**Powered knee and ankle prosthetic leg**

**Who and why**
- Our gait laboratory runs trials with above-knee amputees. Passive legs can't lift a wearer upstairs or push off.
- The laboratory's own engineers build, program and repair this self-contained right leg.

**Motion**
- Knee: at least 105° of flexion. 75 N·m peak and 18 N·m continuous from 15° to 80°. 480°/s unloaded, averaged over its travel.
- Ankle: at least 15° toe up and 35° toe down. Pushing the toe down, 130 N·m peak from 5° to 15° toe up, and 23 N·m continuous from 10° toe up to 20° toe down. 380°/s unloaded, averaged likewise.

**Loads and safety**
- Wearer up to 85 kg.
- 1,000 N on the toe's tip or on the heel, and 100 N·m of bending at the socket, also against an end stop.
- Proof tests follow ISO 10328 before anyone walks on it.
- One hand movement cuts the power. Without power, the knee yields no faster than 75°/s under 40 N·m.

**Fit**
- Takes the socket's standard four-screw pyramid receiver.
- At most 700 mm from sole to top, and 5 kg.
- Standing, at most 180 mm front to back above the foot, and 120 mm wide.
- The foot goes into a size 46 shell with a cavity of 245 × 70 mm.

**Power and sensing**
- 1.8 hours of walking per charge, at a mean draw of 66 W.
- Reports both joint angles, and the load at socket, heel and ball of the foot.

**Use and making**
- Dry indoor floors, treadmill and stairs.
- Five a year. A premium research device: function comes before cost.
- A prototype machine shop makes it. There is no money for moulds or dies, and its deburring tumbler takes pieces up to 300 mm long.

**Design reasoning**

**Two strong joints in a slim leg**

The torques decide the layout. A 200 W brushless motor, 30 mm across and 64 mm long, gives 0.51 N·m at 25 A, so 75 N·m at the knee needs a ratio near 150. My first thought is a motor and reducer across the joint. But the motor takes 64 mm of the 120 mm width, and fork and cheeks take at least 28 mm. That leaves 28 mm for a 150:1 reducer and all the electronics.

So I stand each motor along the leg and let it turn a 12 × 2 mm ball screw that works a crank. The screw gives 2π × 0.5125 × 0.9 / 0.002 = 1,450 N. It needs no gearbox, and it back-drives.

The knee crank is 65.7 mm long. Its working arm is 55 mm at 15° and 56 mm at 80°, which makes 80 N·m at both, with more between. The price is paid at the ends of travel: 60 N·m when straight and 39 N·m at 120°. A longer crank would help there, but it would push the drive further forward and slow the knee.

On 29.6 V the motor runs up to 29.6 / 0.0205 = 1,440 rad/s, or 460 mm/s at the nut. The knee's 123° take 115 mm of stroke, so it averages 490°/s. The ankle's 65° take 77 mm and average 390°/s. Continuously the motor gives about 0.12 N·m, or 340 N.

Both drives share their parts from the upper pivot down to the screw's bearings. Two 8 × 22 × 7 angular contact bearings take the thrust, and the screw's far end is free. A beam coupling good for 0.6 N·m joins motor and screw. The motor housing carries the force round the motor to a 5 kN load cell under the upper pivot.

**A spring that only helps**

The ankle crank's arm is 75 mm near level. 130 N·m would need 1,730 N, or 30 A, and the amplifier stops at 25 A. A spring round the screw supplies the rest. Fixed at both ends, it would fight push-off: at 20° toe down the drive is 21 mm shorter, and 38 N/mm × 21 mm is 800 N. So the coupler slides freely inside a pull-down tube and picks the spring up only from 3° toe down towards toe up. At 5° toe up the motor adds 109 N·m and the spring 37 N·m.

The spring is 35 mm outside, with five active coils of 4.8 mm chrome-silicon wire. At the 20° stop it carries 1,240 N, and 8 × 1,240 × 30.2 / (π × 4.8³) is 860 MPa, or 1,070 MPa inside the coils, where curvature adds 24%. It is then 4 mm short of solid. For now it is a wear part: it suits strides to about 10° toe up, and tires if it is taken to the stop at every step. A break could throw the wearer, so the controller must count the bends and refuse to start once the spring's life is used up, which isn't programmed yet. A fatigue test has still to set that life, also for bends to 15°; if it is too short there, the spring must be redesigned.

**A battery inside the shank**

1.8 hours at 66 W is 119 Wh, which is eight lithium polymer cells of 4 Ah. On a plain tube shank the 27 mm thick pack would hang behind the ankle drive, and 155 + 27 = 182 mm is too deep even without a case. I put it inside the frame instead. The central body is a milled 7075-T6 box with the knee drive in front, the ankle drive behind, and the controller board outboard under a vented cover. The cells have 5 mm of foam to swell into under the lid.

A milled I-beam extends the body to the ankle and sets it forward. Its inboard pocket holds two brake resistors. If the battery refuses braking energy, they hold the rail at 38 V and take 38² / 2.8 = 516 W in short bursts, well below the cells. That is 1.7 times their rating, so the longest safe burst has to be worked out.

Height above the knee shuts out wearers with long stumps, so I don't stack a tubular load cell there. A flat gauged plate carries the pyramid, whose top ends 63 mm above the knee axis. The plate is 6 mm thick, and 10 mm round the pyramid's stud, where a belly hangs free in a well of the thigh bracket.

In the foot, two gauged cantilevers measure toe and heel. With 1,000 N at the toe's tip, the first pair of 12 mm holes sees 54 N·m. A 3 mm keel between the hole rows takes the highest tension, about 150 MPa in plain bending with peaks near 170, and halves the stress at the holes' lower edges. The heel beam, 40 × 6 mm, sees 1,000 × 26 / 240 = 108 MPa at its root.

**Stopping with a wearer on top**

Three of the four end stops lie between the links, so the screws are spared. Near straight, the thigh bracket squeezes a 10 mm rubber block through 6°, then two jaws land on the body's neck at 3° past straight. Full flexion ends on a 2 mm pad of hard polyurethane. Toe up, a tail on the extension meets a bridge in the ankle crank, after the spring has taken most of the energy. Toe down, the ball nut still lands on a 3 mm rubber bumper in the drive. There 1,000 N on the heel, 77 N·m on a 45 mm arm, presses it with about 11 MPa, so it must become hard polyurethane too.

There is no mechanical brake yet. Three transistors short the knee motor whenever the controller doesn't hold them off, also when the battery plug is pulled.

**Leads across moving joints**

The knee drive's leads roll in an open loop. The socket sensor's lead passes behind the knee axle, so bending slackens it. The foot's 5 mm cable hangs free between a clip on the extension and a rib in the toe cover, bowed outboard. I estimate its tightest bend at 16 mm radius. For a jacketed cable that is 3 diameters, where moving cable wants about 8, and a broken core could trip the wearer. So it is a loose braided sleeve round three separate 1.6 mm leads, one for each of the foot's sensors. Even the innermost, at about 14.7 mm, bends to 14.7 / 1.6 = 9 diameters. Shrink tube fills the sleeve out to 5 mm where it is gripped. The leads must still pass a flex test.

**Making five**

At five a year nothing earns a mould. The links are milled from 7075-T6 and the drive tubes turned. Axles and pins are 420 stainless, hardened and ground, in bought PTFE-lined bushes. Covers, clips and tray are printed in PA12, so pockets and bosses cost nothing. Flat steel, aluminium and rubber pieces are laser cut, and the polyurethane pad is milled from sheet. The body is 330 mm long and won't go into the tumbler, so its open edges get a milled 0.3 mm break. Extension, crank and toe beam are each located by a dowel and a diamond pin, which forgives 0.04 mm of error in hole distance.

I assemble from the body outwards: extension, finished foot, ankle drive, thigh bracket, knee drive, socket sensor, battery, then tray, board and cover. Each drive is built and locked on the bench. To change the battery I pull its plug, take off the cable clamp and the lid, six screws in all, and draw the pack out by its loop.

**Against the brief**

- **Joint travel:** met, with 120° at the knee, and 20° toe up and 45° toe down.
- **Knee torque:** peak to be tested. I reckon at least 80 N·m from 15° to 80°, but with a screw below 84% efficiency, where I assume 90%, it misses 75 N·m and needs a stronger motor. The continuous 18.7 N·m has little margin, so the motor's heating is to be tested.
- **Ankle torque:** peak met, with at least 146 N·m from 5° to 15° toe up. Continuous torque is lowest at 20° toe down, at 23 N·m with no margin, so it is to be tested too. Lifting the toe past level, the motor works against the spring.
- **Speed:** to be tested. Without friction the motors allow 490 and 390°/s, under 3% to spare, but the free-ended screws then turn at 13,800 rpm and may whirl. Their critical speed comes first.
- **85 kg wearer, toe, heel and socket loads, ISO 10328:** to be tested. My highest estimates for the socket plate and thigh bracket are about 190 and 220 MPa, against a yield near 500. The pad at full flexion sees about 13 MPa, which is a lot for rubber, so it is hard polyurethane.
- **Power cut:** met by one plug. The yielding speed, estimated at 50°/s on an arm of 55 mm, is to be tested. On the shorter arms it reaches 50 × (80 / 60)² = 89°/s straight and 210°/s at 120°, a miss. The knee motor needs a slipping spring-applied brake, in a longer drive, and the 66 W must cover the current that holds it open.
- **Size:** met as drawn, at 630 mm high, 155 mm deep and 108.5 mm wide. The larger battery may not raise the knee, already 566 mm up, so its 54 × 194 mm side must grow to 63 × 212 mm (5.1 / 4 times), inboard and down into the extension. With 1 mm more foam the leg is then 118.5 mm wide, and a layout must show that the ankle's spring and the resistors still have room.
- **Receiver:** met, with a standard bought pyramid.
- **Foot in its shell:** to be tested. The foot is 221 mm long, and 66 mm wide over the ankle caps, which stand 4° askew to it. That fits, but the cable bows further out, about 35 mm above the ankle axis.
- **Mass:** the budget is 3.96 kg. My estimate for the pieces as they stand is nearer 4.5 kg, still under 5 kg. The larger battery adds 0.17 kg, which leaves 0.33 kg for the brake, the longer drive and the larger bay: to be weighed.
- **Running time:** missed. The full capacity gives 118 Wh / 66 W = 1.8 hours, with nothing in reserve for ageing or an early cut-off. Drained to a fifth, it must hold 119 / 0.8 = 149 Wh: 5.1 Ah cells in a larger bay.
- **Sensing:** met, with gauges at socket, toe and heel and a potentiometer in each joint.
- **Dry indoor use:** to be tested. The leg is not sealed, and must stay out of rain. Treadmill and stairs are to be tried after the proof tests.
- **Cost:** not costed.

These hold up its release, and the model that follows has neither the brake nor the larger bay:

1. Size the brake.
2. Flex-test the foot's leads.
3. Test springs to breaking, and program the count of their bends.
4. Enlarge the bay.
5. Work out the screws' critical speed and the resistors' longest burst, and change the toe-down bumper.

design.py (build123d, millimetres) builds the pieces and their assembly, and ends with product, the parts list, where each made piece names the folder of its shop programs. Its other words: bodies: what moves as one, the first standing still; joins: how the copies of a body hold; joints: a tree, each at 0 in the pose drawn; stops: copies that meet at the end of a range; loops: pins that close a linkage; couples: gears, screws, belts and cables; followers: pushed along until they touch; springs: their two ends; cables: drawn only; order: each copy with the way it comes from, and how far; show: about six seconds of the product at work; stands: false if it is held, hung or bolted down; mounted: what a wall, door or bench holds; bends: pressed aside as the other moves; part_of: the larger machine; yearly: how many are made in a year; spec: the ratings, loads, sizes and flows of such a product; drives: what moves each axis; unit: two parts of one bought reducer or screw. Part 1 of 4:

FILE: design.py
"""Powered knee and ankle prosthesis, right side: two motor and ball screw drives work two slider-cranks."""

import functools
import math
from collections import namedtuple

from build123d import *


# ---------------------------------------------------------------- kinds of feature
LEAD_IN = 0.3
EDGE_BREAK = 0.3  # milled on the open edges of the central body, which is too long to tumble; they are drawn square
Hub = namedtuple("Hub", "x y r")  # a circle that an outline wraps round
Bore = namedtuple("Bore", "kind at way d depth blind edge", defaults=[False, LEAD_IN])  # kind: drill, ream, tap, sink, or mouth (the chamfer alone)
Thread = namedtuple("Thread", "male d pitch start end")  # about z; it begins at start
Slot = namedtuple("Slot", "top bottom width")  # along z, through both walls of a tube

X, Y, Z = (1, 0, 0), (0, 1, 0), (0, 0, 1)
BACK, OUT, DOWN = (-1, 0, 0), (0, -1, 0), (0, 0, -1)  # OUT is outboard, the wearer's right
SIDES = (-1, 1)
PITCH = {2: 0.4, 2.5: 0.45, 3: 0.5, 4: 0.7, 5: 0.8, 6: 1, 8: 1.25, 10: 1.5}
CLEAR = {2: 2.2, 2.5: 2.9, 3: 3.4, 4: 4.5, 5: 5.5, 6: 6.6, 10: 10.5}
POINT = math.tan(math.radians(20))  # a 140 degree drill's cone, for each mm of radius
RUN, PRESS, END_PLAY = 0.04, 0.03, 0.1  # off a running shaft, onto a pressed bush, at each thrust face
SLIP, TIGHT = 0.02, 0.035  # off a ground shaft, onto a pressed pin


def inward(side):
    return 0, -side, 0


# ---------------------------------------------------------------- skeleton; x is forward, and places are (x, z)
KNEE_HEIGHT = 566.3  # the toe just touches the floor
THIGH_LEAN, SHANK_LEAN, FOOT_LEAN = -3, 3, 3
BODY_LEAN = 3  # from the thigh, when the leg is straight
KNEE_RANGE, ANKLE_RANGE = (-BODY_LEAN, 120), (-20, 45)  # flexion, with room past straight for the cushion to work in; toe down
KNEE_CRANK = (39.5, -52.5)  # on the thigh, from the knee axis
KNEE_NUT = (46, -240)  # on the shank, from the knee axis
ANKLE_PIVOT = (-40.5, -107)  # on the shank
ANKLE_AXIS = (28, -498.5)  # on the shank
ANKLE_CRANK = (-74.5, 10.5)  # on the foot, from the ankle axis
TOE_OUT, TOE_OUT_ABOUT = 4, -28
TOE_SLOPE, TOE_ROOT = 12, (1, -31)
HEEL_SLOPE, HEEL_BEND = 17, (-52, -38)


def at(place, y=0):
    return place[0], y, place[1]


THIGH = Pos(0, 0, KNEE_HEIGHT) * Rot(0, THIGH_LEAN, 0)
SHANK = Pos(0, 0, KNEE_HEIGHT) * Rot(0, SHANK_LEAN, 0)
CRANK = SHANK * Pos(at(ANKLE_AXIS)) * Rot(0, FOOT_LEAN - SHANK_LEAN, 0)
TURNED_OUT = Pos(TOE_OUT_ABOUT, 0, 0) * Rot(0, 0, -TOE_OUT) * Pos(-TOE_OUT_ABOUT, 0, 0)
FOOT = CRANK * TURNED_OUT
TOE_SEAT = Pos(at(TOE_ROOT)) * Rot(0, TOE_SLOPE, 0)  # under the toe beam, x along it
HEEL_TOP = Pos(at(HEEL_BEND)) * Rot(0, 0, 180) * Rot(0, HEEL_SLOPE, 0)  # on the heel beam, x along it


def point(frame, *xyz):
    return tuple((frame * Pos(*xyz)).position)


def heading(frame, way):
    return tuple(Vector(point(frame, *way)) - frame.position)


def drive_frame(top, bottom, outward):
    """A drive hangs along -z from its upper pivot, with x away from the shank. Gives its frame and its span."""
    up = Vector(top) - Vector(bottom)
    return Location(Plane(top, x_dir=Vector(0, outward, 0).cross(up), z_dir=up)), up.length


KNEE_DRIVE, KNEE_SPAN = drive_frame(point(THIGH, *at(KNEE_CRANK)), point(SHANK, *at(KNEE_NUT)), 1)
ANKLE_DRIVE, ANKLE_SPAN = drive_frame(point(SHANK, *at(ANKLE_PIVOT)), point(CRANK, *at(ANKLE_CRANK)), -1)
DRIVES = (KNEE_DRIVE, ANKLE_DRIVE)

# ---------------------------------------------------------------- bushes, axles and pins
# wrapped flanged bushes to ISO 3547, in H7 seats on f7 shafts; lengths are under the flange
AXLE_D, JOINT_BUSH_D, JOINT_BUSH_L, JOINT_FLANGE_D, JOINT_WALL = 12, 14, 6, 20, 7
PIN_D, PIVOT_BUSH_D, PIVOT_BUSH_L, PIVOT_FLANGE_D = 8, 10, 6.5, 15
TRUNNION_D, BLOCK_BUSH_D, BLOCK_BUSH_L, BLOCK_FLANGE_D = 6, 8, 6, 12
FLANGE_T, BUSH_BEND, SEAT_EDGE = 1, 1, 1  # a bush is bent round under its flange, and the mouth of its seat is chamfered to clear that
THRUST = FLANGE_T + END_PLAY  # between two links at a bush
PIN_BORE, PIN_SHORT = 4.2, 0.03  # a pin is short at each end, so that its screws clamp the fork
AXLE_BORE, SPIGOT_D, SPIGOT_FLAT, SPIGOT_L = 8, 4, 1.5, 3  # the spigot turns the potentiometer
POT_SIZE, POT_T, POT_ROTOR_D = 13, 3, 7
DOWEL_D, DOWEL_L, SHORT_DOWEL_L, DOWEL_TIGHT, DOWEL_EDGE = 4, 10, 8, 3.98, 0.4
# Extension, crank and toe beam are each located by a dowel outboard and clocked by a diamond pin inboard, which takes up 0.04 either way in the holes' distance.
# The diamond's head is thinner than its shank, so the piece over it shuts it in
DIAMOND_D, DIAMOND_HEAD_L, DIAMOND_LAND, DIAMOND_FLANK = 3.5, 5.3, 0.8, 30
DOWEL_IN, SLIP_DEPTH, SLIP_HOLES = 5, 5.5, (DOWEL_D, DIAMOND_D)


def seat_mouth(where, way, d):
    return Bore("mouth", where, way, d, SEAT_EDGE, edge=SEAT_EDGE)


def bush_seats(place, half, d):
    """One bore across the leg for two bushes whose flanges lie outside."""
    return [Bore("ream", at(place, -half), Y, d, 2 * half, edge=SEAT_EDGE), seat_mouth(at(place, half), OUT, d)]


# ---------------------------------------------------------------- drive, along -z from the upper pivot
YOKE_R, YOKE_HALF, YOKE_END = 8, 15, -11
GUARD_SCREW_Z = -8
GUARD_SCREWS = [(-YOKE_R, side * 10, GUARD_SCREW_Z) for side in SIDES]
JAM_NUT_T = 3  # it locks the yoke where the housing's lead window looks outboard
CELL_D, CELL_TOP, CELL_END, CELL_STUD, CELL_STUD_L = 25, -15, -23, 6, 9.5
HOUSING_D, HOUSING_BORE, HOUSING_TOP, HOUSING_END = 39, 34.6, -26, -112
MOTOR_D, MOTOR_L, MOTOR_FACE, MOTOR_SHAFT, MOTOR_SHAFT_L, MOTOR_PILOT, MOTOR_PCD = 30, 64, -99, 5, 20, 16, 22
FLOOR_END = MOTOR_FACE - 3.5
JOIN_PILOT_D, JOIN_PILOT_TOP = 33, HOUSING_END + 2.5  # it centres the screw's bearings on the motor
CAP_THREAD = Thread(False, 36, 1, HOUSING_TOP, HOUSING_TOP - 7)
JOIN_THREAD = Thread(False, 32, 1, JOIN_PILOT_TOP, FLOOR_END - 2)
MOTOR_SLOT, WIRE_WINDOW = Slot(-51, -96, 12), Slot(-36, -51, 12)
# Both of the coupling's clamp screws lie under the motor housing's skirt, where a straight key reaches them through the bearing housing's window
COUPLING_D, COUPLING_TOP, COUPLING_L, COUPLING_HUB, COUPLING_SLOT = 19, HOUSING_END - 0.5, 23, 7, Slot(-113.5, -137, 9)
COUPLING_SCREW_Y = 5.8
COUPLING_TURN = math.degrees(math.asin(2 * COUPLING_SCREW_Y / JOIN_PILOT_D))  # its screws then look at the window
NECK_D, NECK_BORE, NECK_END, NECK_RECESS_D, NECK_RECESS_TOP = 35, 28, -148, 31, -114  # the bearing housing
BEARING_BORE, BEARING_D, BEARING_W, BEARING_TOP, RING_SPLIT = 8, 22, 7, -142, 12.5
BEARING_END = BEARING_TOP - 2 * BEARING_W
LIP_D, LIP_T, LOCKNUT_T = 19.5, 3, 4
NOSE_THREAD = Thread(True, 28, 1, BEARING_END + 0.4, NECK_END - 1.6)
CROWN_D, CROWN_END, CROWN_GROOVES, CROWN_GROOVE_D, CROWN_GROOVE_DEPTH, CROWN_GROOVE_TOP = 32, -163, 6, 7, 0.9, -151
CROWN_RECESS_D, CROWN_FLOOR = 24, BEARING_END - 1.9  # the knee's nut comes within 0.7 of it
BUMPER_D, BUMPER_BORE, BUMPER_T, BUMPER_SEAT = 21, 13, 3, BEARING_END - 2.4  # the ankle's, toe down; the seat backs all of it, and the pull-down's bore passes over it
SCREW_D, SCREW_LEAD, JOURNAL_D, JOURNAL_TOP, KNEE_SCREW_END, ANKLE_SCREW_END = 12, 2, 6, -128, -340, -289
KNEE_STROKE, ANKLE_STROKE = (-4.5, 110.8), (-46.7, 30)  # over the joints' ranges
NUT_D, NUT_L, NUT_FLATS, NUT_NOSE = 20, 17, 18, Thread(True, 18, 1, -6, 0)
GUARD_TOP, GUARD_END, GUARD_BACK, GUARD_FRONT, GUARD_HALF, GUARD_R = 10, -43, 10.5, 31.5, 23, 7
GUARD_SECTION = [(GUARD_BACK, -GUARD_HALF), (GUARD_FRONT, -GUARD_HALF, 19), (GUARD_FRONT, GUARD_HALF, 19), (GUARD_BACK, GUARD_HALF)]
MOTOR_SCREWS = [(MOTOR_PCD / 2 * math.cos(a), MOTOR_PCD / 2 * math.sin(a), FLOOR_END) for a in map(math.radians, range(45, 360, 90))]

YOKE_BORES = [*bush_seats((0, 0), YOKE_HALF, PIVOT_BUSH_D),
              Bore("tap", (0, 0, YOKE_END), Z, CELL_STUD, -YOKE_END - 4),
              *[Bore("drill", p, X, 3.2, 2 * YOKE_R) for p in GUARD_SCREWS]]
CAP_END, CAP_FLOOR, CAP_RECESS_D = CAP_THREAD.end + 0.5, CELL_END - 6.5, 31
CAP_BORES = [Bore("tap", (0, 0, CELL_END), DOWN, CELL_STUD, CELL_END - CAP_FLOOR),
             *[Bore("drill", (0, side * 14.5, CELL_END), DOWN, 3, 4, True) for side in SIDES]]  # for a pin spanner
MOTOR_BORES = [Bore("drill", p, Z, CLEAR[3], MOTOR_FACE - FLOOR_END) for p in MOTOR_SCREWS]

# knee nut block, about its pivot
BLOCK_HALF, BLOCK_DEPTH, BLOCK_H, BLOCK_ROUND, COLLAR_D, COLLAR_TOP, BLOCK_BORE = 12.5, 23, 12, 32.5, 22, 12, 13
# The trunnions are pressed into lugs that are reamed in one pass. A set screw in each lug bottoms in its trunnion's groove and keeps it in
TRUNNION_HEAD, TRUNNION_HEAD_H, TRUNNION_SHANK = 11, 5, 8
GROOVE_D, GROOVE_W, GROOVE_Z, LUG_SCREW_L = 6.4, 3.15, -4.8, 5
BLOCK_THREAD = Thread(False, NUT_NOSE.d, NUT_NOSE.pitch, COLLAR_TOP, COLLAR_TOP - 5)  # its relief stays clear of the bushes' seats
BLOCK_BORES = bush_seats((0, 0), BLOCK_HALF, BLOCK_BUSH_D)

# Ankle spring, 38 N/mm: 100 N as drawn (3 degrees toe down), 750 N at 10 degrees toe up, and 1240 N at the stop, 4 mm short of solid.
# It is shot-peened. Its safety against fatigue is 1.4 for strides to 10 degrees toe up and 1.2 to 12; deeper bends are for now and then
SPRING_D, SPRING_WIRE, SPRING_COILS, SPRING_FREE, SPRING_FITTED = 35, 4.8, 5, 70, 67.5
RING_D, RING_STEP, RING_END = 40.5, -152.5, -167
SLEEVE_D, SLEEVE_BORE, SLEEVE_FLOOR_T, SLEEVE_SLOTS, SLEEVE_SLOT = 38.5, 35.75, 2.5, 6, Slot(-176, -220, 10)
RING_THREAD = Thread(False, SLEEVE_D, 0.75, RING_END, BUMPER_SEAT - 2)
RING_BORES = [Bore("drill", (side * RING_D / 2, 0, RING_STEP - 3), (-side, 0, 0), 3, 3, True) for side in SIDES]  # for a hook spanner
# Only acetal slides on the hard-anodised tubes, greased: the pull-down runs in a bush in the sleeve's floor, by a guide ring in the sleeve's bore, and by a ring on its lip
# on the coupler, whose head lands on that ring. Metal passes metal with 0.25 a side or more. The spring is centred at both ends, and so kept off the pull-down
PULL_FLANGE_D, PULL_FLANGE_T, PULL_D, PULL_BORE, PULL_LIP_T, PULL_LIP_D = 32.5, 2.5, 24.4, 22.4, 2, 20.5
SLIDE_PLAY, SPRING_WASHER_T, SLEEVE_BUSH_D, SLEEVE_BUSH_L, LIP_RING_L = 0.2, 1, 27.5, 3.5, 3
SPRING_PLAY = 0.4  # at each seat, for the coils' tolerance and the coats
SPRING_PILOT_D, SPRING_NEST_D, SPRING_PILOT_L = SPRING_D - 2 * SPRING_WIRE - SPRING_PLAY, SPRING_D + SPRING_PLAY, 4
SPRING_TOP = BUMPER_SEAT - PULL_FLANGE_T - SPRING_WASHER_T
SPRING_SEAT = SPRING_TOP - SPRING_FITTED
SLEEVE_FLOOR = SPRING_SEAT - SPRING_WASHER_T
SLEEVE_END = SLEEVE_FLOOR - SLEEVE_FLOOR_T
COUPLER_D, COUPLER_BORE, HEAD_D, HEAD_T, COUPLER_FLAT, COUPLER_FLAT_TOP, COUPLER_EYE = 20, 16, 21.9, 9.5, 6.6, 14, 9  # spring and sleeve slide off over the eye
COUPLER_TOP = BUMPER_SEAT - BUMPER_T + ANKLE_STROKE[0] - NUT_L  # the nut stands on it, and meets the bumper with the toe down
HEAD_END = COUPLER_TOP - HEAD_T
PULL_LIP = HEAD_END - LIP_RING_L
COUPLER_THREAD = Thread(False, NUT_NOSE.d, NUT_NOSE.pitch, COUPLER_TOP, COUPLER_TOP - 6.5)
COUPLER_FLOOR = -ANKLE_SPAN + COUPLER_FLAT_TOP + 3
COUPLER_SLOTS = [Slot(-254, -310, 8), Slot(-345, -364, 6)]
COUPLER_BORES = bush_seats((0, -ANKLE_SPAN), COUPLER_FLAT, PIVOT_BUSH_D)
COUPLER_PEEPS, PEEP_D = (-244, -316), 8

# ---------------------------------------------------------------- central body, from the knee axis
BODY_HALF, BODY_INBOARD, BODY_REAR, BODY_FRONT, BODY_END = 24, 40.5, -9, 23, -314
BODY_STEP, BODY_LOWER_FRONT, SHOULDER_TOP, SHOULDER_R = -284, 22.5, -68, 9
BODY_TAPER, BODY_LOWER_REAR = -296, -6.5  # the spring's sleeve comes close here with the toe down
NECK_REAR, NECK_TOP, KNEE_HUB_R, LUG_R = -16, -26, 16, 9
NECK_FRONT, NECK_STEP = 22, -56  # this edge is the knee's stop
BODY_SIDE = [(BODY_REAR, BODY_END), (BODY_FRONT, BODY_END), (BODY_FRONT, -278, 8), Hub(*KNEE_NUT, LUG_R), (BODY_FRONT, -219, 6),
             (BODY_FRONT, SHOULDER_TOP), (NECK_FRONT, NECK_STEP, 20), (NECK_FRONT, NECK_TOP, 4), (11, -17, 6), Hub(0, 0, KNEE_HUB_R),
             (-11, -19, 6), (NECK_REAR, NECK_TOP), (NECK_REAR, -86, 22), (-49.5, -93, 7), (-49.5, -117, 8), (BODY_REAR, -128, 8)]
FORK_HALF, CHANNEL_HALF, CHANNEL_FLOOR, CHANNEL_END, CHANNEL_R = BODY_HALF - JOINT_WALL, 18.5, -12, -103.5, 6
FRONT_RELIEFS = [(0.5, 8, -135), (2.5, 12, -108)]  # (depth, half, end): for the knee's motor housing when straight, and its crown when bent
LUG_GAP, EAR_GAP = BLOCK_HALF + THRUST, YOKE_HALF + THRUST  # half of each
LUG_SCREWS_Y = [side * (BODY_HALF + GROOVE_Z) for side in SIDES]
RIB_FRONT, RIB_GAP = 31, (-260, -230)  # two ribs tie the inboard lug to the outboard one
BAY_REAR, BAY_FRONT, BAY_TOP, BAY_END, BAY_FLOOR, BAY_R = -7.2, 21, CHANNEL_END - 2, -304, -22.8, 7.5
LINER_T = 0.25
LINER, FLOOR_LINER = (58, 183, LINER_T), (27.6, 198, LINER_T)  # film on the bay's walls and floor
LID_T, LID_TOP, LID_END, LID_SCREWS = 4, -80, -306, (-168, -280)
LID_SEAT = BODY_INBOARD - LID_T
BAY_X, BAY_W = (BAY_REAR + BAY_FRONT) / 2, BAY_FRONT - BAY_REAR
LEAD_WAY_W, LEAD_WAY_FLOOR, LEAD_WAY_TOP = 15, 6, -86  # the battery leads' way from the bay into the neck
# The battery's cells are stacked across the leg, and have 5 mm of foam to swell into, under the lid's flat face. Its protection board lies in the leads' way, and a loop in its middle pulls it out
BATTERY, BATTERY_R, BATTERY_NOSE, BATTERY_LOOP = (27, 54, 194), 5, (13, 16, 18), (16, 2.4, 44)
LID_PAD, LID_PAD_PITCH, END_PAD, END_PAD_Y = (25, 68, 6), 118, (11, 26, 3), -8  # two under the lid, and one at each end
BAY_Y, BAY_Z = (BAY_FLOOR + LID_SEAT) / 2, (BAY_TOP + BAY_END) / 2
ARM_POSTS, CLAMP_SCREWS = [(-9.5, -37), (13.5, -37)], [(-12, -50.5), (14, -50.5)]
TRAY_SCREWS = [(-26, -104), (11, -96), (39, -231), (26, -262)]
LEADS_X, WIRE_SLOT = 2, Slot(-18, -37, 10)  # the battery's plug passes through it
STOP_PAD, STOP_PAD_Z = (8, 46, 2), -31.5  # behind the neck; the thigh bracket lands on it at full flexion
JOINT_X, JOINT_SCREWS_Y, JOINT_DOWELS_Y = 8, 18, 8  # body to extension
JOINT_SCREWS = [(JOINT_X, side * JOINT_SCREWS_Y, BODY_END) for side in SIDES]
JOINT_DOWELS = [(JOINT_X, side * JOINT_DOWELS_Y, BODY_END) for side in SIDES]
BODY_BORES = [*bush_seats((0, 0), BODY_HALF, JOINT_BUSH_D),
              Bore("ream", at(KNEE_NUT, -BODY_HALF), Y, TRUNNION_SHANK, 2 * BODY_HALF),
              Bore("ream", at(ANKLE_PIVOT, -BODY_HALF), Y, PIN_D, 2 * BODY_HALF),
              *[Bore("mouth", at(p, BODY_HALF), OUT, d, LEAD_IN) for p, d in ((KNEE_NUT, TRUNNION_SHANK), (ANKLE_PIVOT, PIN_D))],
              *[Bore("tap", (KNEE_NUT[0] + LUG_R, y, KNEE_NUT[1]), BACK, 3, LUG_R - GROOVE_D / 2) for y in LUG_SCREWS_Y],
              *[Bore("tap", at(p, -BODY_HALF), Y, 3, 7 if p[0] > BODY_FRONT else 8, p[0] > BODY_FRONT or p[0] == CHANNEL_FLOOR) for p in [*ARM_POSTS, *CLAMP_SCREWS, *TRAY_SCREWS]],
              *[Bore("tap", p, Z, 6, 16) for p in JOINT_SCREWS],
              *[Bore("ream", p, Z, d, SLIP_DEPTH, True) for p, d in zip(JOINT_DOWELS, SLIP_HOLES)],
              *[Bore("drill", (x, LID_SEAT + LID_T / 2, z), way, CLEAR[2], 2.5) for x, way in ((BODY_FRONT, BACK), (BODY_REAR, X)) for z in LID_SCREWS]]
LID_W, LID_SKIN, LID_RIM = BAY_W - 0.2, 1.2, 2.5
LID_LAND = 4  # solid each side of a pair of screws; the pockets between are on the outside
LID_POCKETS = [(LID_TOP - LID_LAND, LID_SCREWS[0] + LID_LAND), (LID_SCREWS[0] - LID_LAND, LID_SCREWS[1] + LID_LAND), (LID_SCREWS[1] - LID_LAND, LID_END + LID_LAND)]
LID_BORES = [Bore("tap", (BAY_X + side * LID_W / 2, LID_SEAT + LID_T / 2, z), (-side, 0, 0), 2, 5, True) for side in SIDES for z in LID_SCREWS]

# ---------------------------------------------------------------- shank extension, from the knee axis
EXT_HALF, EXT_EYE_R, EXT_REAR, FLARE_TOP, FLARE_R = 11.9, 14, BODY_LOWER_REAR, -338, 12
# The toe-up stop: a tail behind the eye lands under a bridge in the crank. Its corners (x, z, radius) are given as the crank sees them then
TAIL_REACH, TOE_UP = 30, Pos(at(ANKLE_AXIS)) * Rot(0, ANKLE_RANGE[0] - SHANK_LEAN, 0)
EXT_TAIL = [(*point(TOE_UP, x, 0, z)[::2], r) for x, z, r in ((-15, 0, 6), (-TAIL_REACH, 0, 0.5), (0.5 - TAIL_REACH, -5, 2))]
EXT_SIDE = [Hub(*ANKLE_AXIS, EXT_EYE_R), (35.5, -482, 12), (21.5, -345, 40), (BODY_LOWER_FRONT, -331), (BODY_LOWER_FRONT, BODY_END),
            (EXT_REAR, BODY_END), (EXT_REAR, -337, 6), (-11, -344, 4), (15.5, -481, 20), *EXT_TAIL]
EXT_FLARE = [(BODY_HALF, FLARE_TOP - 2.5, 3), (EXT_HALF, FLARE_TOP - 8, FLARE_R)]  # (y, z) of one side
EXT_SEAT, EXT_WEB, EXT_POCKET_R = -324.5, 1.25, 3.5
EXT_POCKET = [(20.5, -478, EXT_POCKET_R), (32.5, -478, EXT_POCKET_R), (19, -345, 20), (19.5, EXT_SEAT, EXT_POCKET_R), (-3.5, EXT_SEAT, EXT_POCKET_R),
              (-3.5, -339, 8), (-7.5, -345, 4)]
# The two brake resistors (TO-247) and their thermal switch (TO-220) shed their heat into the extension, far from the battery.
# They lie under a plate on a thicker part of the web, in the inboard pocket
SINK_Y, SINK_END, LEAD_HOLE, LEAD_HOLE_D = 4.5, -428, (8, -335), 11
SINK = Pos(5.8, SINK_Y, -345) * Rot(0, 81, 0) * Rot(-90, 0, 0)  # x runs down the pocket's middle, and z inboard
RESISTOR, RESISTOR_HOLE, RESISTOR_PITCH, RESISTORS_X, LEG_L = (21, 16, 5), 5.5, 10.2, (29.5, 71.5), 5  # their legs point at each other
SWITCH, SWITCH_TAB, SWITCH_HOLE, SWITCH_X = (15.5, 10.2, 4.5), (6, 1.3), 2.8, 19
SINK_PLATE = [(0, 12, 2), (78, 8.4, 2)]  # one side
# A clip squeezes the foot's cable onto the web in the outboard pocket, whose walls keep the clip from turning. The ankle's service loop begins there
CLIP_AT, CLIP_L, CLIP_H, CLIP_HALVES, CLIP_CABLE_Y, CLIP_SCREW_Y = (80, 0.2), 10, 7, (8.8, 8.3), -4.1, 3.5
CLIP_SEAT = SINK * Pos(*CLIP_AT, -SINK_Y - EXT_WEB) * Rot(180, 0, 0)  # x runs down the pocket's middle, y forward, and z outboard
EXT_BORES = [Bore("ream", at(ANKLE_AXIS, -EXT_HALF), Y, AXLE_D, 2 * EXT_HALF),
             Bore("drill", at(LEAD_HOLE, SINK_Y), OUT, LEAD_HOLE_D, SINK_Y + EXT_WEB),
             *[Bore("tap", point(SINK, x, 0, 0), OUT, 3, SINK_Y + EXT_WEB) for x in (SWITCH_X, *RESISTORS_X)],
             Bore("tap", point(CLIP_SEAT, 0, CLIP_SCREW_Y, 0), Y, 3, SINK_Y + EXT_WEB),
             Bore("tap", (ANKLE_AXIS[0] + EXT_EYE_R, 0, ANKLE_AXIS[1]), BACK, 4, 9),
             *[Bore("drill", p, DOWN, CLEAR[6], BODY_END - EXT_SEAT) for p in JOINT_SCREWS],
             *[Bore("ream", p, DOWN, DOWEL_TIGHT, DOWEL_IN, True) for p in JOINT_DOWELS]]
AXLE_FLAT, AXLE_FLAT_W = 5.3, 7

# ---------------------------------------------------------------- thigh bracket, from the knee axis
THIGH_HALF, THIGH_TOP, THIGH_DECK, THIGH_REAR, THIGH_EAR_R = 38, 39, 30, -18, 9.5
CHEEK_IN, CHEEK_FLOOR, THIGH_EAR_OUT, CHEEK_SKIN = BODY_HALF + THRUST, 31, 34, 1.5
BROW, CHIN = (27.6, THIGH_TOP), (48.6, -38)  # the front edge runs from brow to chin
# The extension stop: a jaw inside each cheek lands on the front edge of the body's neck
JAW_FACE, JAW_FRONT, JAW_IN, JAW_TOP, JAW_END = NECK_FRONT, 31.5, 20.5, -32, -51.5
# Before that, the inboard cheek's rear edge squeezes a block of 90 Shore A rubber through 6 degrees, 4.3 mm at the nut: 4 J, and 85 N m at the end. It stands on a boss of the neck
CHEEK_EDGE = [(11, -16), (JAW_FACE, -40)]
CUSHION, CUSHION_GAP, CUSHION_BOSS = (22, 12, 10), 0.15, (26, 8)
EDGE_WAY, EDGE_MIDDLE = Vector(at(CHEEK_EDGE[1])) - Vector(at(CHEEK_EDGE[0])), sum(Vector(at(p, (CHEEK_IN + THIGH_HALF) / 2)) for p in CHEEK_EDGE) / 2
CUSHION_SEAT = SHANK.inverse() * THIGH * Location(Plane(EDGE_MIDDLE, x_dir=EDGE_WAY, z_dir=EDGE_WAY.cross(Vector(Y)))) * Pos(0, 0, -CUSHION[2] - CUSHION_GAP)  # on the shank
THIGH_SIDE = [(THIGH_REAR, THIGH_TOP), (THIGH_REAR, 28), (-12.5, 19, 8), Hub(0, 0, 14.5), (*CHEEK_EDGE[0], 6), CHEEK_EDGE[1], (JAW_FACE, JAW_END, 3), Hub(*KNEE_CRANK, THIGH_EAR_R), CHIN, BROW]
THIGH_POCKETS = [[(-30, 26, 3.5), *rear, (44, -34.5, 3.5), (27.5, 26, 3.5)]  # outboard; inboard, where a rim is left for the cushion
                 for rear in ([(-30, -26, 3.5), (10, -26, 3.5), (22.5, -40.5, 3.5)], [(-30, -11, 3.5), (15, -11, 3.5), (27, -38, 3.5)])]
THIGH_EAR_STEP = [(9, -48), (9, -72), (61, -72), (61, -35)]  # the ears are thinner than the cheeks
THIGH_WINDOWS = [((19, 18.5), 11), ((19, 0), 8), ((27, -21.5), 19)]
FOLD, STOP_HALF, STOP_FACE = KNEE_RANGE[1] + BODY_LEAN, CHEEK_IN - 0.4, (NECK_REAR - STOP_PAD[2], -40, -5, -15)  # what is cut off the deck, as the shank sees it at full flexion
SENSOR_X, SENSOR_SIZE, SENSOR_RELIEF, SENSOR_SPAN, NUT_ROOM_D = 4, (44, 78, 6), 1.5, 57, 21
RELIEF_FLOOR = THIGH_TOP - SENSOR_RELIEF
# A belly thickens the sensor round the holes of the pyramid's stud and dowels; it hangs free in a well of the bracket's deck
BELLY_HALF, BELLY_END, BELLY_H, BELLY_R = 16, 22, 4, 8
WELL_HALF, WELL_R, WELL_FLOOR = BELLY_HALF + 0.5, 4.2, RELIEF_FLOOR - BELLY_H
SENSOR_SCREWS = [(sx * 17.5, sy * 34) for sx in SIDES for sy in SIDES]
SENSOR_LEAD, GROMMET_D, GROMMET_L, SENSOR_GAUGES = (13, -16), 6, 6, [(sx * 13, sy * 5) for sx in SIDES for sy in SIDES]  # the gauges lie under the belly
PYRAMID_TOP, PYRAMID_H, PYRAMID_FLANK, DOME_D, DOME_H, PYRAMID_STUD, PYRAMID_STUD_L = 15, 11, 15, 38, 7, 10, 23
PYRAMID_DOWELS, PYRAMID_DOWEL_DEPTH = [(0, side * 12) for side in SIDES], 2.4  # they keep it square to the knee
PLATE_T, PLATE_SCREWS = 1.52, [(x, side * 28.5) for x in (9, 60) for side in SIDES]
PLATE_L = math.dist(BROW, CHIN)
PLATE_SEAT = Pos(at(BROW)) * Rot(0, math.degrees(math.atan2(BROW[1] - CHIN[1], CHIN[0] - BROW[0])), 0)  # x runs down the front edge
PLATE_OUTLINE = [(-4.5, -28.5, 1), (0, -28.5), (0, -THIGH_HALF, 1), (PLATE_L, -THIGH_HALF, 2), (PLATE_L, -23, 1), (PLATE_L - 7, -21, 5),
                 (PLATE_L - 7, 21, 5), (PLATE_L, 23, 1), (PLATE_L, THIGH_HALF, 2), (0, THIGH_HALF, 1), (0, 28.5), (-4.5, 28.5, 1)]
KEEPER_T, KEEPER_EDGE, KEEPER_SCREW = 1.9, 4.5, (0, 15)  # it lies in a slot of the knee axle
KEEPER_OUTLINE = [(-7, KEEPER_EDGE, 1), (7, KEEPER_EDGE, 1), Hub(*KEEPER_SCREW, 4.5)]
THIGH_BORES = [Bore("ream", (0, -CHEEK_FLOOR, 0), Y, AXLE_D, 2 * CHEEK_FLOOR),
               Bore("ream", at(KNEE_CRANK, -THIGH_EAR_OUT), Y, PIN_D, 2 * THIGH_EAR_OUT),
               Bore("tap", at(KEEPER_SCREW, -CHEEK_FLOOR), Y, 3, CHEEK_FLOOR - CHEEK_IN),
               *[Bore("tap", (SENSOR_X + x, y, THIGH_TOP), DOWN, 4, 7.5, True) for x, y in SENSOR_SCREWS],
               Bore("drill", (*SENSOR_LEAD, WELL_FLOOR), DOWN, GROMMET_D, WELL_FLOOR - THIGH_DECK + 2),
               *[Bore("tap", point(PLATE_SEAT, x, y, 0), heading(PLATE_SEAT, DOWN), 2.5, 5, True) for x, y in PLATE_SCREWS]]
SENSOR_BORES = [Bore("drill", (0, 0, SENSOR_SIZE[2]), DOWN, CLEAR[PYRAMID_STUD], SENSOR_SIZE[2] + BELLY_H),
                *[Bore("ream", (x, y, SENSOR_SIZE[2]), DOWN, DOWEL_TIGHT, SENSOR_SIZE[2] + BELLY_H) for x, y in PYRAMID_DOWELS],
                *[Bore("drill", (x, y, SENSOR_SIZE[2]), DOWN, CLEAR[4], SENSOR_SIZE[2]) for x, y in SENSOR_SCREWS]]

# the arm that holds the knee's potentiometer to the shank, and the cable clamp under it
ARM_IN, ARM_OUT, ARM_POST_D = -42, -46.5, 8
ARM_SIDE = [Hub(0, 0, 11.5), (-11.5, -20, 4), (NECK_REAR, -27, 2), (NECK_REAR, -43, 2), (-4, -43, 2), (-4, -16, 5.5), (8, -16, 5.5), (8, -43, 2),
            (20, -43, 2), (20, -27, 2), (11.5, -15, 4)]
ARM_BORES = [Bore("drill", at(p, ARM_OUT), Y, CLEAR[3], -ARM_OUT - BODY_HALF) for p in ARM_POSTS]
ARM_SINK_D, ARM_SINK = 6, 2
CLAMP_SIZE, CLAMP_WAY, CLAMP_PAD = (36, 9, 12), (19, 6), (3.5, 11, 5)
CLAMP_PADS = [LEADS_X + side * 5.2 for side in SIDES]  # they press the sensors' leads onto the body; the battery's slide between them when its plug is pulled
KNEE_AXLE_HEAD, KNEE_AXLE_HEAD_H = 14, 8.5

# ---------------------------------------------------------------- ankle crank and foot, from the ankle axis
CRANK_IN, CRANK_TAIL_IN = EXT_HALF + THRUST, COUPLER_FLAT + THRUST
CRANK_HALF, CRANK_BASE_HALF, CRANK_FLOOR, CRANK_BASE, CRANK_REAR, CRANK_FRONT = CRANK_IN + JOINT_WALL, 27.5, -20, -25, -51, 0
CRANK_SIDE = [(CRANK_REAR, CRANK_BASE), (CRANK_FRONT, CRANK_BASE), (CRANK_FRONT, -16, 3.3), Hub(0, 0, 15), (-12, 11, 6), Hub(*ANKLE_CRANK, 9), (-58, -4, 22), (CRANK_REAR, CRANK_FLOOR)]
CRANK_GAP = [(30, CRANK_IN), (-48, CRANK_IN, 20), (-61, CRANK_TAIL_IN, 20), (-100, CRANK_TAIL_IN)]  # (x, y) of one side
ROOF_UNDER, ROOF_END, BRIDGE_NOSE, BRIDGE_BACK, BRIDGE_NOSE_T, BRIDGE_SLOPE, GAP_R = 12, -57, -22, -38, 3.5, 37, 6  # the crank is open underneath
BRIDGE_FACE = Pos(BRIDGE_NOSE, 0, BRIDGE_NOSE_T) * Rot(0, BRIDGE_SLOPE, 0)  # it clears the extension with the toe down
CRANK_RECESS, CRANK_RECESS_T = [(-64.5, 30, 3.5), (-66, 4, 3.5), (-55, -4, 16), (-48, -16.5, 3.5), (-17, -16.5, 3.5), (-17, 30, 3.5)], 2.5
CRANK_SCREWS = [(x, side * 23.7) for x in (-41, -15) for side in SIDES]
CRANK_DOWELS = [(-28, side * 23.7) for side in SIDES]
CAP_D, CAP_T, CAP_SCREW_R, CAP_SCREW_AXIS, CAP_SCREW_SPREAD, CAP_SINK = 31, 12, 12, 205, 52, 2.5
CAP_SCREWS = [(CAP_SCREW_R * math.cos(a), CAP_SCREW_R * math.sin(a)) for a in (math.radians(CAP_SCREW_AXIS + k * CAP_SCREW_SPREAD) for k in (-1, 0, 1))]
CAP_LEAD_WAY = Rot(0, 0, 135)  # from the middle screw; the potentiometer's lead comes out below the service loop
CRANK_BORES = [Bore("ream", (0, -CRANK_HALF, 0), Y, JOINT_BUSH_D, 2 * CRANK_HALF),
               Bore("ream", at(ANKLE_CRANK, -CRANK_HALF), Y, PIN_D, 2 * CRANK_HALF),
               *[Bore("tap", at(p, side * CRANK_HALF), inward(side), 2.5, JOINT_WALL) for p in CAP_SCREWS for side in SIDES],
               *[Bore("drill", (x, y, CRANK_BASE), Z, CLEAR[4], CRANK_FLOOR - CRANK_BASE) for x, y in CRANK_SCREWS],
               *[Bore("ream", (x, y, CRANK_BASE), Z, d, CRANK_FLOOR - CRANK_BASE) for (x, y), d in zip(CRANK_DOWELS, SLIP_HOLES)]]
CRANK_MOUTHS = [seat_mouth((0, side * CRANK_IN, 0), (0, side, 0), JOINT_BUSH_D) for side in SIDES]  # the bushes' flanges lie between the cheeks
SOLE, FOOT_HALF, FOOT_UNDER, FOOT_FRONT = -60, 28, -44, 27
FOOT_PLAN = [(CRANK_REAR, FOOT_HALF, 7), (-11, FOOT_HALF, 5), (-5, FOOT_HALF - 5, 6), (1, FOOT_HALF, 5), (FOOT_FRONT, FOOT_HALF, 7)]  # one side
FOOT_POCKETS, FOOT_POCKET_FLOOR = [(-20, -1, 15), (-36, 5, 4.5), (-46, -31, 15)], -33.5  # (x, x, half): for the extension's tail, for the heel's lead, and to lighten
TOE_L, TOE_HALF, TOE_T, TOE_R = 139, 24, 9, 14
# Under its cover the beam's root is thicker, where the screws pass and the moment is greatest; the foot's cable lies in a groove there
ROOT_HALF, ROOT_T, ROOT_REAR, ROOT_FRONT, ROOT_RUN_OUT = 21, 15.8, 7, 41, 55
ROOT_SIDE = [(ROOT_REAR, TOE_T - 1), (ROOT_RUN_OUT + 6, TOE_T - 1), (ROOT_RUN_OUT + 6, TOE_T), (ROOT_RUN_OUT, TOE_T, 20), (ROOT_FRONT, ROOT_T), (ROOT_REAR, ROOT_T)]
TOE_GROOVE_W, TOE_GROOVE_FLOOR, TOE_NOTCH, TOE_SCREW_SEAT, TOE_SCREW_SINK, TOE_GRIP = 7, 10.8, 4, 11.5, 11, 29
TOE_HOLES, TOE_HOLE_Y, TOE_HOLE_D = (84, 101, 118), 13, 12
TOE_SLOTS, TOE_SLOT_H = [(61, 24, 8), *[(x, 14, 2.5) for x in TOE_HOLES]], 5  # (place, length, depth); they stop short of the holes
TIP_SLOT_L, TIP_SLOT_DEPTH = 14, 2.5
# The underside is in tension at every step, 170 MPa at most under 1000 N. A keel between the rows of holes takes that from their edges, and no tapped hole opens on it ahead of the thick root
KEEL_HALF, KEEL_H, KEEL_ENDS, KEEL_FLAT = 5.5, 3, (56, 124), (76, 92)
KEEL_SIDE = [(KEEL_ENDS[0] - 3, 1), (KEEL_ENDS[0] - 3, 0), (KEEL_ENDS[0], 0, 30), *[(x, -KEEL_H, 30) for x in KEEL_FLAT], (KEEL_ENDS[1], 0, 30), (KEEL_ENDS[1] + 3, 0), (KEEL_ENDS[1] + 3, 1)]
TOE_SCREWS, TOE_DOWELS = [(21, side * 11) for side in SIDES], [(8, side * 14) for side in SIDES]  # the ground lifts the beam about its rear end, so the screws are forward
TOE_SIDE_HOLES = (6, 17)
HEEL_HALF, HEEL_T, HEEL_ROOT, HEEL_L, HEEL_LIP = 20, 6, -16, 32, 5
HEEL_TIP, HEEL_KNEE = point(HEEL_TOP, HEEL_L, 0, 0)[::2], point(HEEL_TOP, HEEL_L - 8, 0, -HEEL_T)[::2]
HEEL_SIDE = [(HEEL_ROOT, HEEL_BEND[1]), HEEL_BEND, (*HEEL_TIP, 1), (HEEL_TIP[0] + 3, SOLE, 2), (HEEL_TIP[0] + 3 + HEEL_LIP, SOLE, 2), (*HEEL_KNEE, 3.3),
             (HEEL_BEND[0] + HEEL_T * math.tan(math.radians(HEEL_SLOPE / 2)), FOOT_UNDER, 20), (HEEL_ROOT, FOOT_UNDER)]
HEEL_SCREWS, HEEL_CORNER = [(-25, side * 10) for side in SIDES], 5
TOE_COVER_H = 8.5
TOE_COVER = [(1, 0), (75, 0), (75, 2.5, 1), (58, TOE_COVER_H, 18), (7, TOE_COVER_H, 5), (1, 3.5, 2)]  # side outlines, on the beams' faces
HEEL_COVER = [(1.3, 0), (31, 0), (28, 11, 12), (11, 15.5, 16), (-2.5, 13.5)]
TOE_COVER_HALF, HEEL_COVER_HALF, SKID_T, COVER_WALL = 23, 19, 3.5, 1.5
TOE_SKID, HEEL_SKID = (34, 74), (3, 21)
ROOT_SCREWS, TOE_COVER_SCREWS, TOE_SKID_SCREWS = [(TOE_GRIP, side * 6.5) for side in SIDES], [(71, side * 6) for side in SIDES], [(38, side * 14) for side in SIDES]
TOE_COVER_FOOT, TOE_COVER_TAP = 2, 4.7
TOE_RIB = (TOE_GRIP + 4, TOE_GRIP + 7)  # the flat of the rib that grips the foot's cable, where the service loop ends
HEEL_COVER_SCREWS, HEEL_SKID_SCREWS = [(22, side * 13) for side in SIDES], [(12, side * 13) for side in SIDES]
TOE_GAUGES, HEEL_GAUGES, GAUGE = [(63, side * 10) for side in SIDES], [(9, side * 4) for side in SIDES], (6, 3, 0.3)  # on top and underneath
TOE_WIRE_WAY, HEEL_WIRE_WAY = (38, 0), (16, 0)


def under_crank(x, y):
    """A place on the crank's base, as the turned-out foot block has it."""
    return point(TURNED_OUT.inverse(), x, y, CRANK_BASE)


FOOT_BORES = [*[Bore("tap", under_crank(*p), DOWN, 4, 8.5, True) for p in CRANK_SCREWS],
              *[Bore("ream", under_crank(*p), DOWN, DOWEL_TIGHT, DOWEL_IN, True) for p in CRANK_DOWELS],
              *[Bore("tap", (x, y, HEEL_BEND[1]), Z, 5, CRANK_BASE - HEEL_BEND[1]) for x, y in HEEL_SCREWS],
              *[Bore("tap", point(TOE_SEAT, x, y, 0), heading(TOE_SEAT, DOWN), 6, 10.5) for x, y in TOE_SCREWS],
              *[Bore("ream", point(TOE_SEAT, x, y, 0), heading(TOE_SEAT, DOWN), DOWEL_TIGHT, DOWEL_IN, True) for x, y in TOE_DOWELS]]
TOE_BORES = [*[Bore("drill", (x, y, ROOT_T), DOWN, CLEAR[6], ROOT_T) for x, y in TOE_SCREWS],
             *[Bore("ream", (x, y, 0), Z, d, SLIP_DEPTH, True) for (x, y), d in zip(TOE_DOWELS, SLIP_HOLES)],
             *[Bore("tap", (x, y, ROOT_T), DOWN, 2.5, 7.2, True) for x, y in ROOT_SCREWS],
             *[Bore("tap", (x, y, TOE_T), DOWN, 2.5, TOE_COVER_TAP, True) for x, y in TOE_COVER_SCREWS],
             *[Bore("tap", (x, y, 0), Z, 2.5, 7, True) for x, y in TOE_SKID_SCREWS],
             *[Bore("drill", (x, side * TOE_HOLE_Y, TOE_T), DOWN, TOE_HOLE_D, TOE_T) for x in TOE_HOLES for side in SIDES],
             *[Bore("drill", (x, side * TOE_HALF, TOE_T / 2), inward(side), 3, 3, True) for x in TOE_SIDE_HOLES for side in SIDES],
             Bore("drill", (*TOE_WIRE_WAY, 0), Z, 2.5, TOE_GROOVE_FLOOR)]
HEEL_BORES = [*[Bore("sink", (x, y, FOOT_UNDER), Z, CLEAR[5], HEEL_T) for x, y in HEEL_SCREWS],
              *[Bore("tap", point(HEEL_TOP, x, y, 0), heading(HEEL_TOP, DOWN), 2.5, HEEL_T + 0.3) for x, y in HEEL_COVER_SCREWS + HEEL_SKID_SCREWS],
              Bore("drill", point(HEEL_TOP, *HEEL_WIRE_WAY, 0), heading(HEEL_TOP, DOWN), 2.5, HEEL_T)]
SINK_D = 11.4  # for ISO 10642 M5

# ---------------------------------------------------------------- electronics case, from the knee axis; outboard is -y
TRAY_OUT, SKIRT_OUT, LEDGE_OUT, TAIL_OUT, CASE_OUT = -26, -35, -46, -30.5, -68
CASE_HALF, CASE_TOP_HALF, CASE_TOP, CASE_WAIST, TAIL_HALF, TAIL_TOP, TAIL_END, CASE_WALL = 54, 50.5, -90, -247, 20, -275, -338, 1.5
FACE_HALF, FACE_TOP, FACE_END, CASE_R = 37.5, -102, -245, 5
CASE_OUTLINE = [(TAIL_HALF, TAIL_END, 1), (TAIL_HALF, TAIL_TOP, 2), (CASE_HALF, CASE_WAIST, CASE_R), (CASE_TOP_HALF, CASE_TOP, CASE_R),
                (-CASE_TOP_HALF, CASE_TOP, CASE_R), (-CASE_HALF, CASE_WAIST, CASE_R), (-TAIL_HALF, TAIL_TOP, 2), (-TAIL_HALF, TAIL_END, 1)]
VENTS, VENT_L, VENT_W, SIDE_VENT = [-120 - 27 * k for k in range(4)], 54, 2.2, (-56, -39)
CASE_SCREWS = [((-15.5, -95.5), LEDGE_OUT), ((-13, -284.5), TAIL_OUT), ((13, -284.5), TAIL_OUT)]  # place, and the face that the head bears on
CASE_WAYS = [(-29, 10), (-2, 17.4), (25.5, 34)]  # notches in the top wall for leads and the battery plug: (x, width)
TRAY_LIGHTENING, TRAY_LIGHTENING_SIZE = [(side * 22, z) for side in SIDES for z in (-176, -203)] + [(22, -146.5)], (24, 20)  # they let the amplifiers' heat out
TAIL_WAY, TRAY_WINDOW, TRAY_WINDOW_SIZE = 15, (-40, -146.5), (16, 30)
FOOT_CABLE_D, GRIP, GRIP_Z = 5, 0.6, CASE_SCREWS[1][0][1]  # a rib between two of the cover's screws squeezes the foot's cable
GRIP_FLARE_R, GRIP_FLARE = 3 * FOOT_CABLE_D, 22  # the grips at the ends of its service loop open in an arc, which keeps it from kinking
POST_D, INSERT_D, INSERT_L = 7, 4, 4
BOARD_SIZE, BOARD_T, BOARD_Z, BOARD_UNDER = (90, 130), 1.6, -165, -31
BOARD_SCREWS = [(sx * 41, y) for sx in SIDES for y in (42, -52)]
BOARD_RESTS = [(-20, 46), (20, 46), (0, -61)]
BOARD_NOTCH, BOARD_NOTCH_SIZE = (-45, 18.5), (8, 29)  # the ankle motor's leads come up through it
AMPLIFIER, AMPLIFIER_LIFT, AMPLIFIER_PLACES = (63.5, 50.8, 9), 11, [(3, 17, 0), (3, -34.5, 180)]  # knee and ankle: (x, y, turn)
AMPLIFIER_HOLE = (28, 21.5)  # tapped, at each corner; two across a diagonal are screwed down on spacers
AMPLIFIER_SCREWS = [(x + side * AMPLIFIER_HOLE[0], y - side * way * AMPLIFIER_HOLE[1]) for (x, y, _), way in zip(AMPLIFIER_PLACES, (1, -1)) for side in SIDES]
PIN_PITCH, SIGNAL_PINS, SIGNAL_ROW, POWER_PINS, POWER_ROW = 2.54, 16, 22, 12, -21  # an amplifier's headers; the power header has two rows
# mouths of the board's sockets: (x, y) on the board, and the way they face
SOCKETS = {"knee motor": ((36, 65), 90), "knee sensors": ((21.2, 65), 90), "moment": ((10.7, 65), 90), "knee angle": ((-29, 65), 90),
           "ankle motor": ((-37, 11.5), 180), "ankle sensors": ((-37, 26.3), 180), "foot": ((0, -65), 270), "tether": ((-14, -65), 270),
           "thermal switch": ((12, -65), 270), "brake": ((30, -65), 270)}
PHASE_PITCH, PHASE_PINS = 3.5, {"knee": (1, 2, 3), "ankle": (2, 1, 3)}  # MR30; the pins of U, V and W
BRAKE_PITCH = 5  # XT30
PLUG, PLUG_X, PLUG_NOSE, PLUG_PITCH = (15.5, 12, 8.2), -2, 7, 7.2  # XT60; its socket is the right-angle XT60PW-M, soldered at two pins and two anchor tabs
SOCKET_L, SOCKET_PINS, PLUG_PIN_HOLE = 18.2, 16.35, 2.7  # from its mouth
BATTERY_PINS_AT = (PLUG_X, 56)
SOCKET_MOUTH = BATTERY_PINS_AT[1] + SOCKET_PINS
BOARD = SHANK * Location(Plane((0, BOARD_UNDER, BOARD_Z), x_dir=X, z_dir=OUT))


# ================================================================ features
def outline(nodes):
    """A flat face through corners (x, y), rounded corners (x, y, radius) and Hubs, counterclockwise."""
    count, lines, edges = len(nodes), [], []
    for a, b in zip(nodes, nodes[1:] + nodes[:1]):
        ra, rb = (n.r if isinstance(n, Hub) else 0 for n in (a, b))
        angle = math.atan2(b[1] - a[1], b[0] - a[0]) + math.asin((ra - rb) / math.dist(a[:2], b[:2]))
        right = Vector(math.sin(angle), -math.cos(angle))
        lines.append([Vector(*a[:2]) + right * ra, Vector(*b[:2]) + right * rb, Vector(math.cos(angle), math.sin(angle))])
    for k, node in enumerate(nodes):
        before, after = lines[k - 1], lines[k]
        if len(node) > 2 and node[2] and not isinstance(node, Hub):
            back = node[2] * math.tan(math.radians(before[2].get_angle(after[2])) / 2)
            before[1], after[0] = before[1] - before[2] * back, after[0] + after[2] * back
    for k in range(count):
        before, after = lines[k - 1], lines[k]
        if (after[0] - before[1]).length > 1e-6:
            edges.append(Edge.make_tangent_arc(before[1], before[2], after[0]))
        assert (after[1] - after[0]).dot(after[2]) > -1e-6, f"no room for the radius after {nodes[k]}"
        if (after[1] - after[0]).length > 1e-6:
            edges.append(Edge.make_line(after[0], after[1]))
    return Face(Wire(edges))


def oblong(x0, y0, x1, y1, r=0):
    x0, x1, y0, y1 = min(x0, x1), max(x0, x1), min(y0, y1), max(y0, y1)
    return [(x0, y0, r), (x1, y0, r), (x1, y1, r), (x0, y1, r)]


def both_sides(half):
    """An outline that is symmetric about its first axis, from one side of it."""
    return half + [(n[0], -n[1], *n[2:]) for n in reversed(half)]


def disc(x, y, d):
    return Face(Wire.make_circle(d / 2)).moved(Pos(x, y))


def as_face(shape):
    return outline(shape) if isinstance(shape, list) else shape


def along_x(shape, x0, x1, mode=Mode.ADD):
    """Extrudes a (y, z) outline."""
    extrude(Plane.YZ.offset(x0) * as_face(shape), abs(x1 - x0), dir=(math.copysign(1, x1 - x0), 0, 0), mode=mode)


def along_y(shape, y0, y1, mode=Mode.ADD):
    """Extrudes an (x, z) outline."""
    extrude(Plane.XZ.offset(-y0) * as_face(shape), abs(y1 - y0), dir=(0, math.copysign(1, y1 - y0), 0), mode=mode)


def along_z(shape, z0, z1, mode=Mode.ADD):
    """Extrudes an (x, y) outline."""
    extrude(Plane.XY.offset(z0) * as_face(shape), abs(z1 - z0), dir=(0, 0, math.copysign(1, z1 - z0)), mode=mode)


def chamfered(section):
    """A half section of corners (diameter, z) and chamfered corners (diameter, z, chamfer), as (radius, z) points."""
    plain, points = [Vector(n[0] / 2, n[1]) for n in section], []
    for k, node in enumerate(section):
        cut = [plain[k] + (plain[j % len(plain)] - plain[k]).normalized() * node[2] for j in (k - 1, k + 1)] if len(node) > 2 else [plain[k]]
        points += [(round(p.X, 4), round(p.Y, 4)) for p in cut]
    return [p for k, p in enumerate(points) if p != points[k - 1]]


def turned(section, mode=Mode.ADD):
    """Revolves a half section about z."""
    revolve(Plane.XZ * outline(chamfered(section)), Axis.Z, mode=mode)


def tube(d, bore, z0, z1, edge=LEAD_IN):
    return [(bore, z0, edge), (d, z0, edge), (d, z1, edge), (bore, z1, edge)]


def drill_for(bore):
    """The diameter and depth that are drilled before a hole is tapped or reamed."""
    if bore.kind == "tap":
        return round(bore.d - PITCH[bore.d] + 0.04 * (bore.d > 3), 1 if bore.d > 3 else 2), bore.depth + 2 * PITCH[bore.d] * bore.blind
    return (round(bore.d - 0.2 - 0.3 * (bore.d > 13), 1), bore.depth + 0.6 * bore.blind) if bore.kind == "ream" else (bore.d, bore.depth)


def mouth_of(bore):
    """The diameter of the 90 degree lead-in or countersink."""
    return bore.d + 2 * bore.edge if bore.kind in ("ream", "mouth") else SINK_D if bore.kind == "sink" else bore.d


def holes(bores):
    """Cuts drilled, reamed, tapped and countersunk holes."""
    for bore in bores:
        core, deep = drill_for(bore)
        r, mouth = bore.d / 2, mouth_of(bore) / 2
        section = [(0, -0.5), (mouth, -0.5), (mouth, 0), (r, mouth - r), (r, bore.depth)]
        section += [(core / 2, bore.depth), (core / 2, deep), (0, deep + core / 2 * POINT)] if bore.blind else [(0, bore.depth)]
        plane = Plane(bore.at, z_dir=bore.way)
        revolve(plane * (Plane.XZ * outline([p for k, p in enumerate(section) if p != section[k - 1]])), Axis(bore.at, bore.way), mode=Mode.SUBTRACT)


def slot_outline(slot):
    return oblong(-slot.width / 2, slot.bottom, slot.width / 2, slot.top, slot.width / 2)


def pot_outline(play=0.0):
    return oblong(-POT_SIZE / 2 - play, -POT_SIZE / 2 - play, POT_SIZE / 2 + play, POT_SIZE / 2 + play, 2 + play)


def grip_face(start, end, floor):
    """The side line of a face that squeezes the foot's cable onto a floor from start to end, and then curves away from it."""
    way, low, angle = math.copysign(1, end - start), floor + FOOT_CABLE_D - GRIP, math.radians(GRIP_FLARE)
    leg = GRIP_FLARE_R * math.tan(angle / 2)
    return [(start, low), (end + way * leg, low, GRIP_FLARE_R), (end + 2 * way * leg, low + leg * math.tan(angle))]


def socket(across, top, depth):
    extrude(Plane.XY.offset(top) * outline([(across / math.sqrt(3) * math.cos(a), across / math.sqrt(3) * math.sin(a)) for a in map(math.radians, range(0, 360, 60))]),
            depth, dir=DOWN, mode=Mode.SUBTRACT)


# ================================================================ thigh
def make_moment_sensor():
    """Its ends rest on the bracket; the span between them carries the pyramid and a gauge bridge."""
    depth, width, thick = SENSOR_SIZE
    with BuildPart() as sensor:
        along_z(oblong(-depth / 2, -width / 2, depth / 2, width / 2, 2), 0, thick)
        along_z(oblong(-BELLY_HALF, -BELLY_END, BELLY_HALF, BELLY_END), 0, -BELLY_H)
        for side in SIDES:
            along_x(disc(side * BELLY_END, -BELLY_R, 2 * BELLY_R), -BELLY_HALF, BELLY_HALF, Mode.SUBTRACT)
        holes(SENSOR_BORES)
    return sensor.part


def make_thigh_bracket():
    with BuildPart() as bracket:
        along_y(THIGH_SIDE, -THIGH_HALF, THIGH_HALF)
        along_x(oblong(-JAW_IN, -90, JAW_IN, 0), -30, 60, Mode.SUBTRACT)
        along_x(oblong(-CHEEK_IN, JAW_TOP - 6, CHEEK_IN, THIGH_DECK, 6), -30, 60, Mode.SUBTRACT)
        for x0, x1 in ((-30, JAW_FACE), (JAW_FRONT, 60)):
            along_x(oblong(-CHEEK_IN, -90, CHEEK_IN, 0), x0, x1, Mode.SUBTRACT)
        for side, pocket in zip(SIDES, THIGH_POCKETS):
            along_y(pocket, side * CHEEK_FLOOR, side * THIGH_HALF, Mode.SUBTRACT)
            along_y(THIGH_EAR_STEP, side * THIGH_EAR_OUT, side * THIGH_HALF, Mode.SUBTRACT)
        for place, d in THIGH_WINDOWS:
            along_y(disc(*place, d), -THIGH_HALF, 0, Mode.SUBTRACT)
            along_y(disc(*place, d), CHEEK_IN + CHEEK_SKIN, THIGH_HALF, Mode.SUBTRACT)
        along_y(outline(oblong(*STOP_FACE)).rotate(Axis.Z, -FOLD), -STOP_HALF, STOP_HALF, Mode.SUBTRACT)
        along_z(oblong(-30, -SENSOR_SPAN / 2, 60, SENSOR_SPAN / 2), RELIEF_FLOOR, THIGH_TOP, Mode.SUBTRACT)
        along_z(oblong(SENSOR_X - WELL_HALF, -BELLY_END, SENSOR_X + WELL_HALF, BELLY_END, WELL_R), WELL_FLOOR, THIGH_TOP, Mode.SUBTRACT)
        along_z(disc(SENSOR_X, 0, NUT_ROOM_D), THIGH_DECK, THIGH_TOP, Mode.SUBTRACT)
        holes(THIGH_BORES)
    return bracket.part


def make_knee_plate():
    with BuildPart() as plate:
        along_z(PLATE_OUTLINE, 0, PLATE_T)
        with Locations(*PLATE_SCREWS):
            Hole(CLEAR[2.5] / 2)
    return plate.part


def make_axle_keeper():
    with BuildPart() as keeper:
        along_z(KEEPER_OUTLINE, 0, KEEPER_T)
        with Locations(KEEPER_SCREW):
            Hole(CLEAR[3] / 2)
    return keeper.part
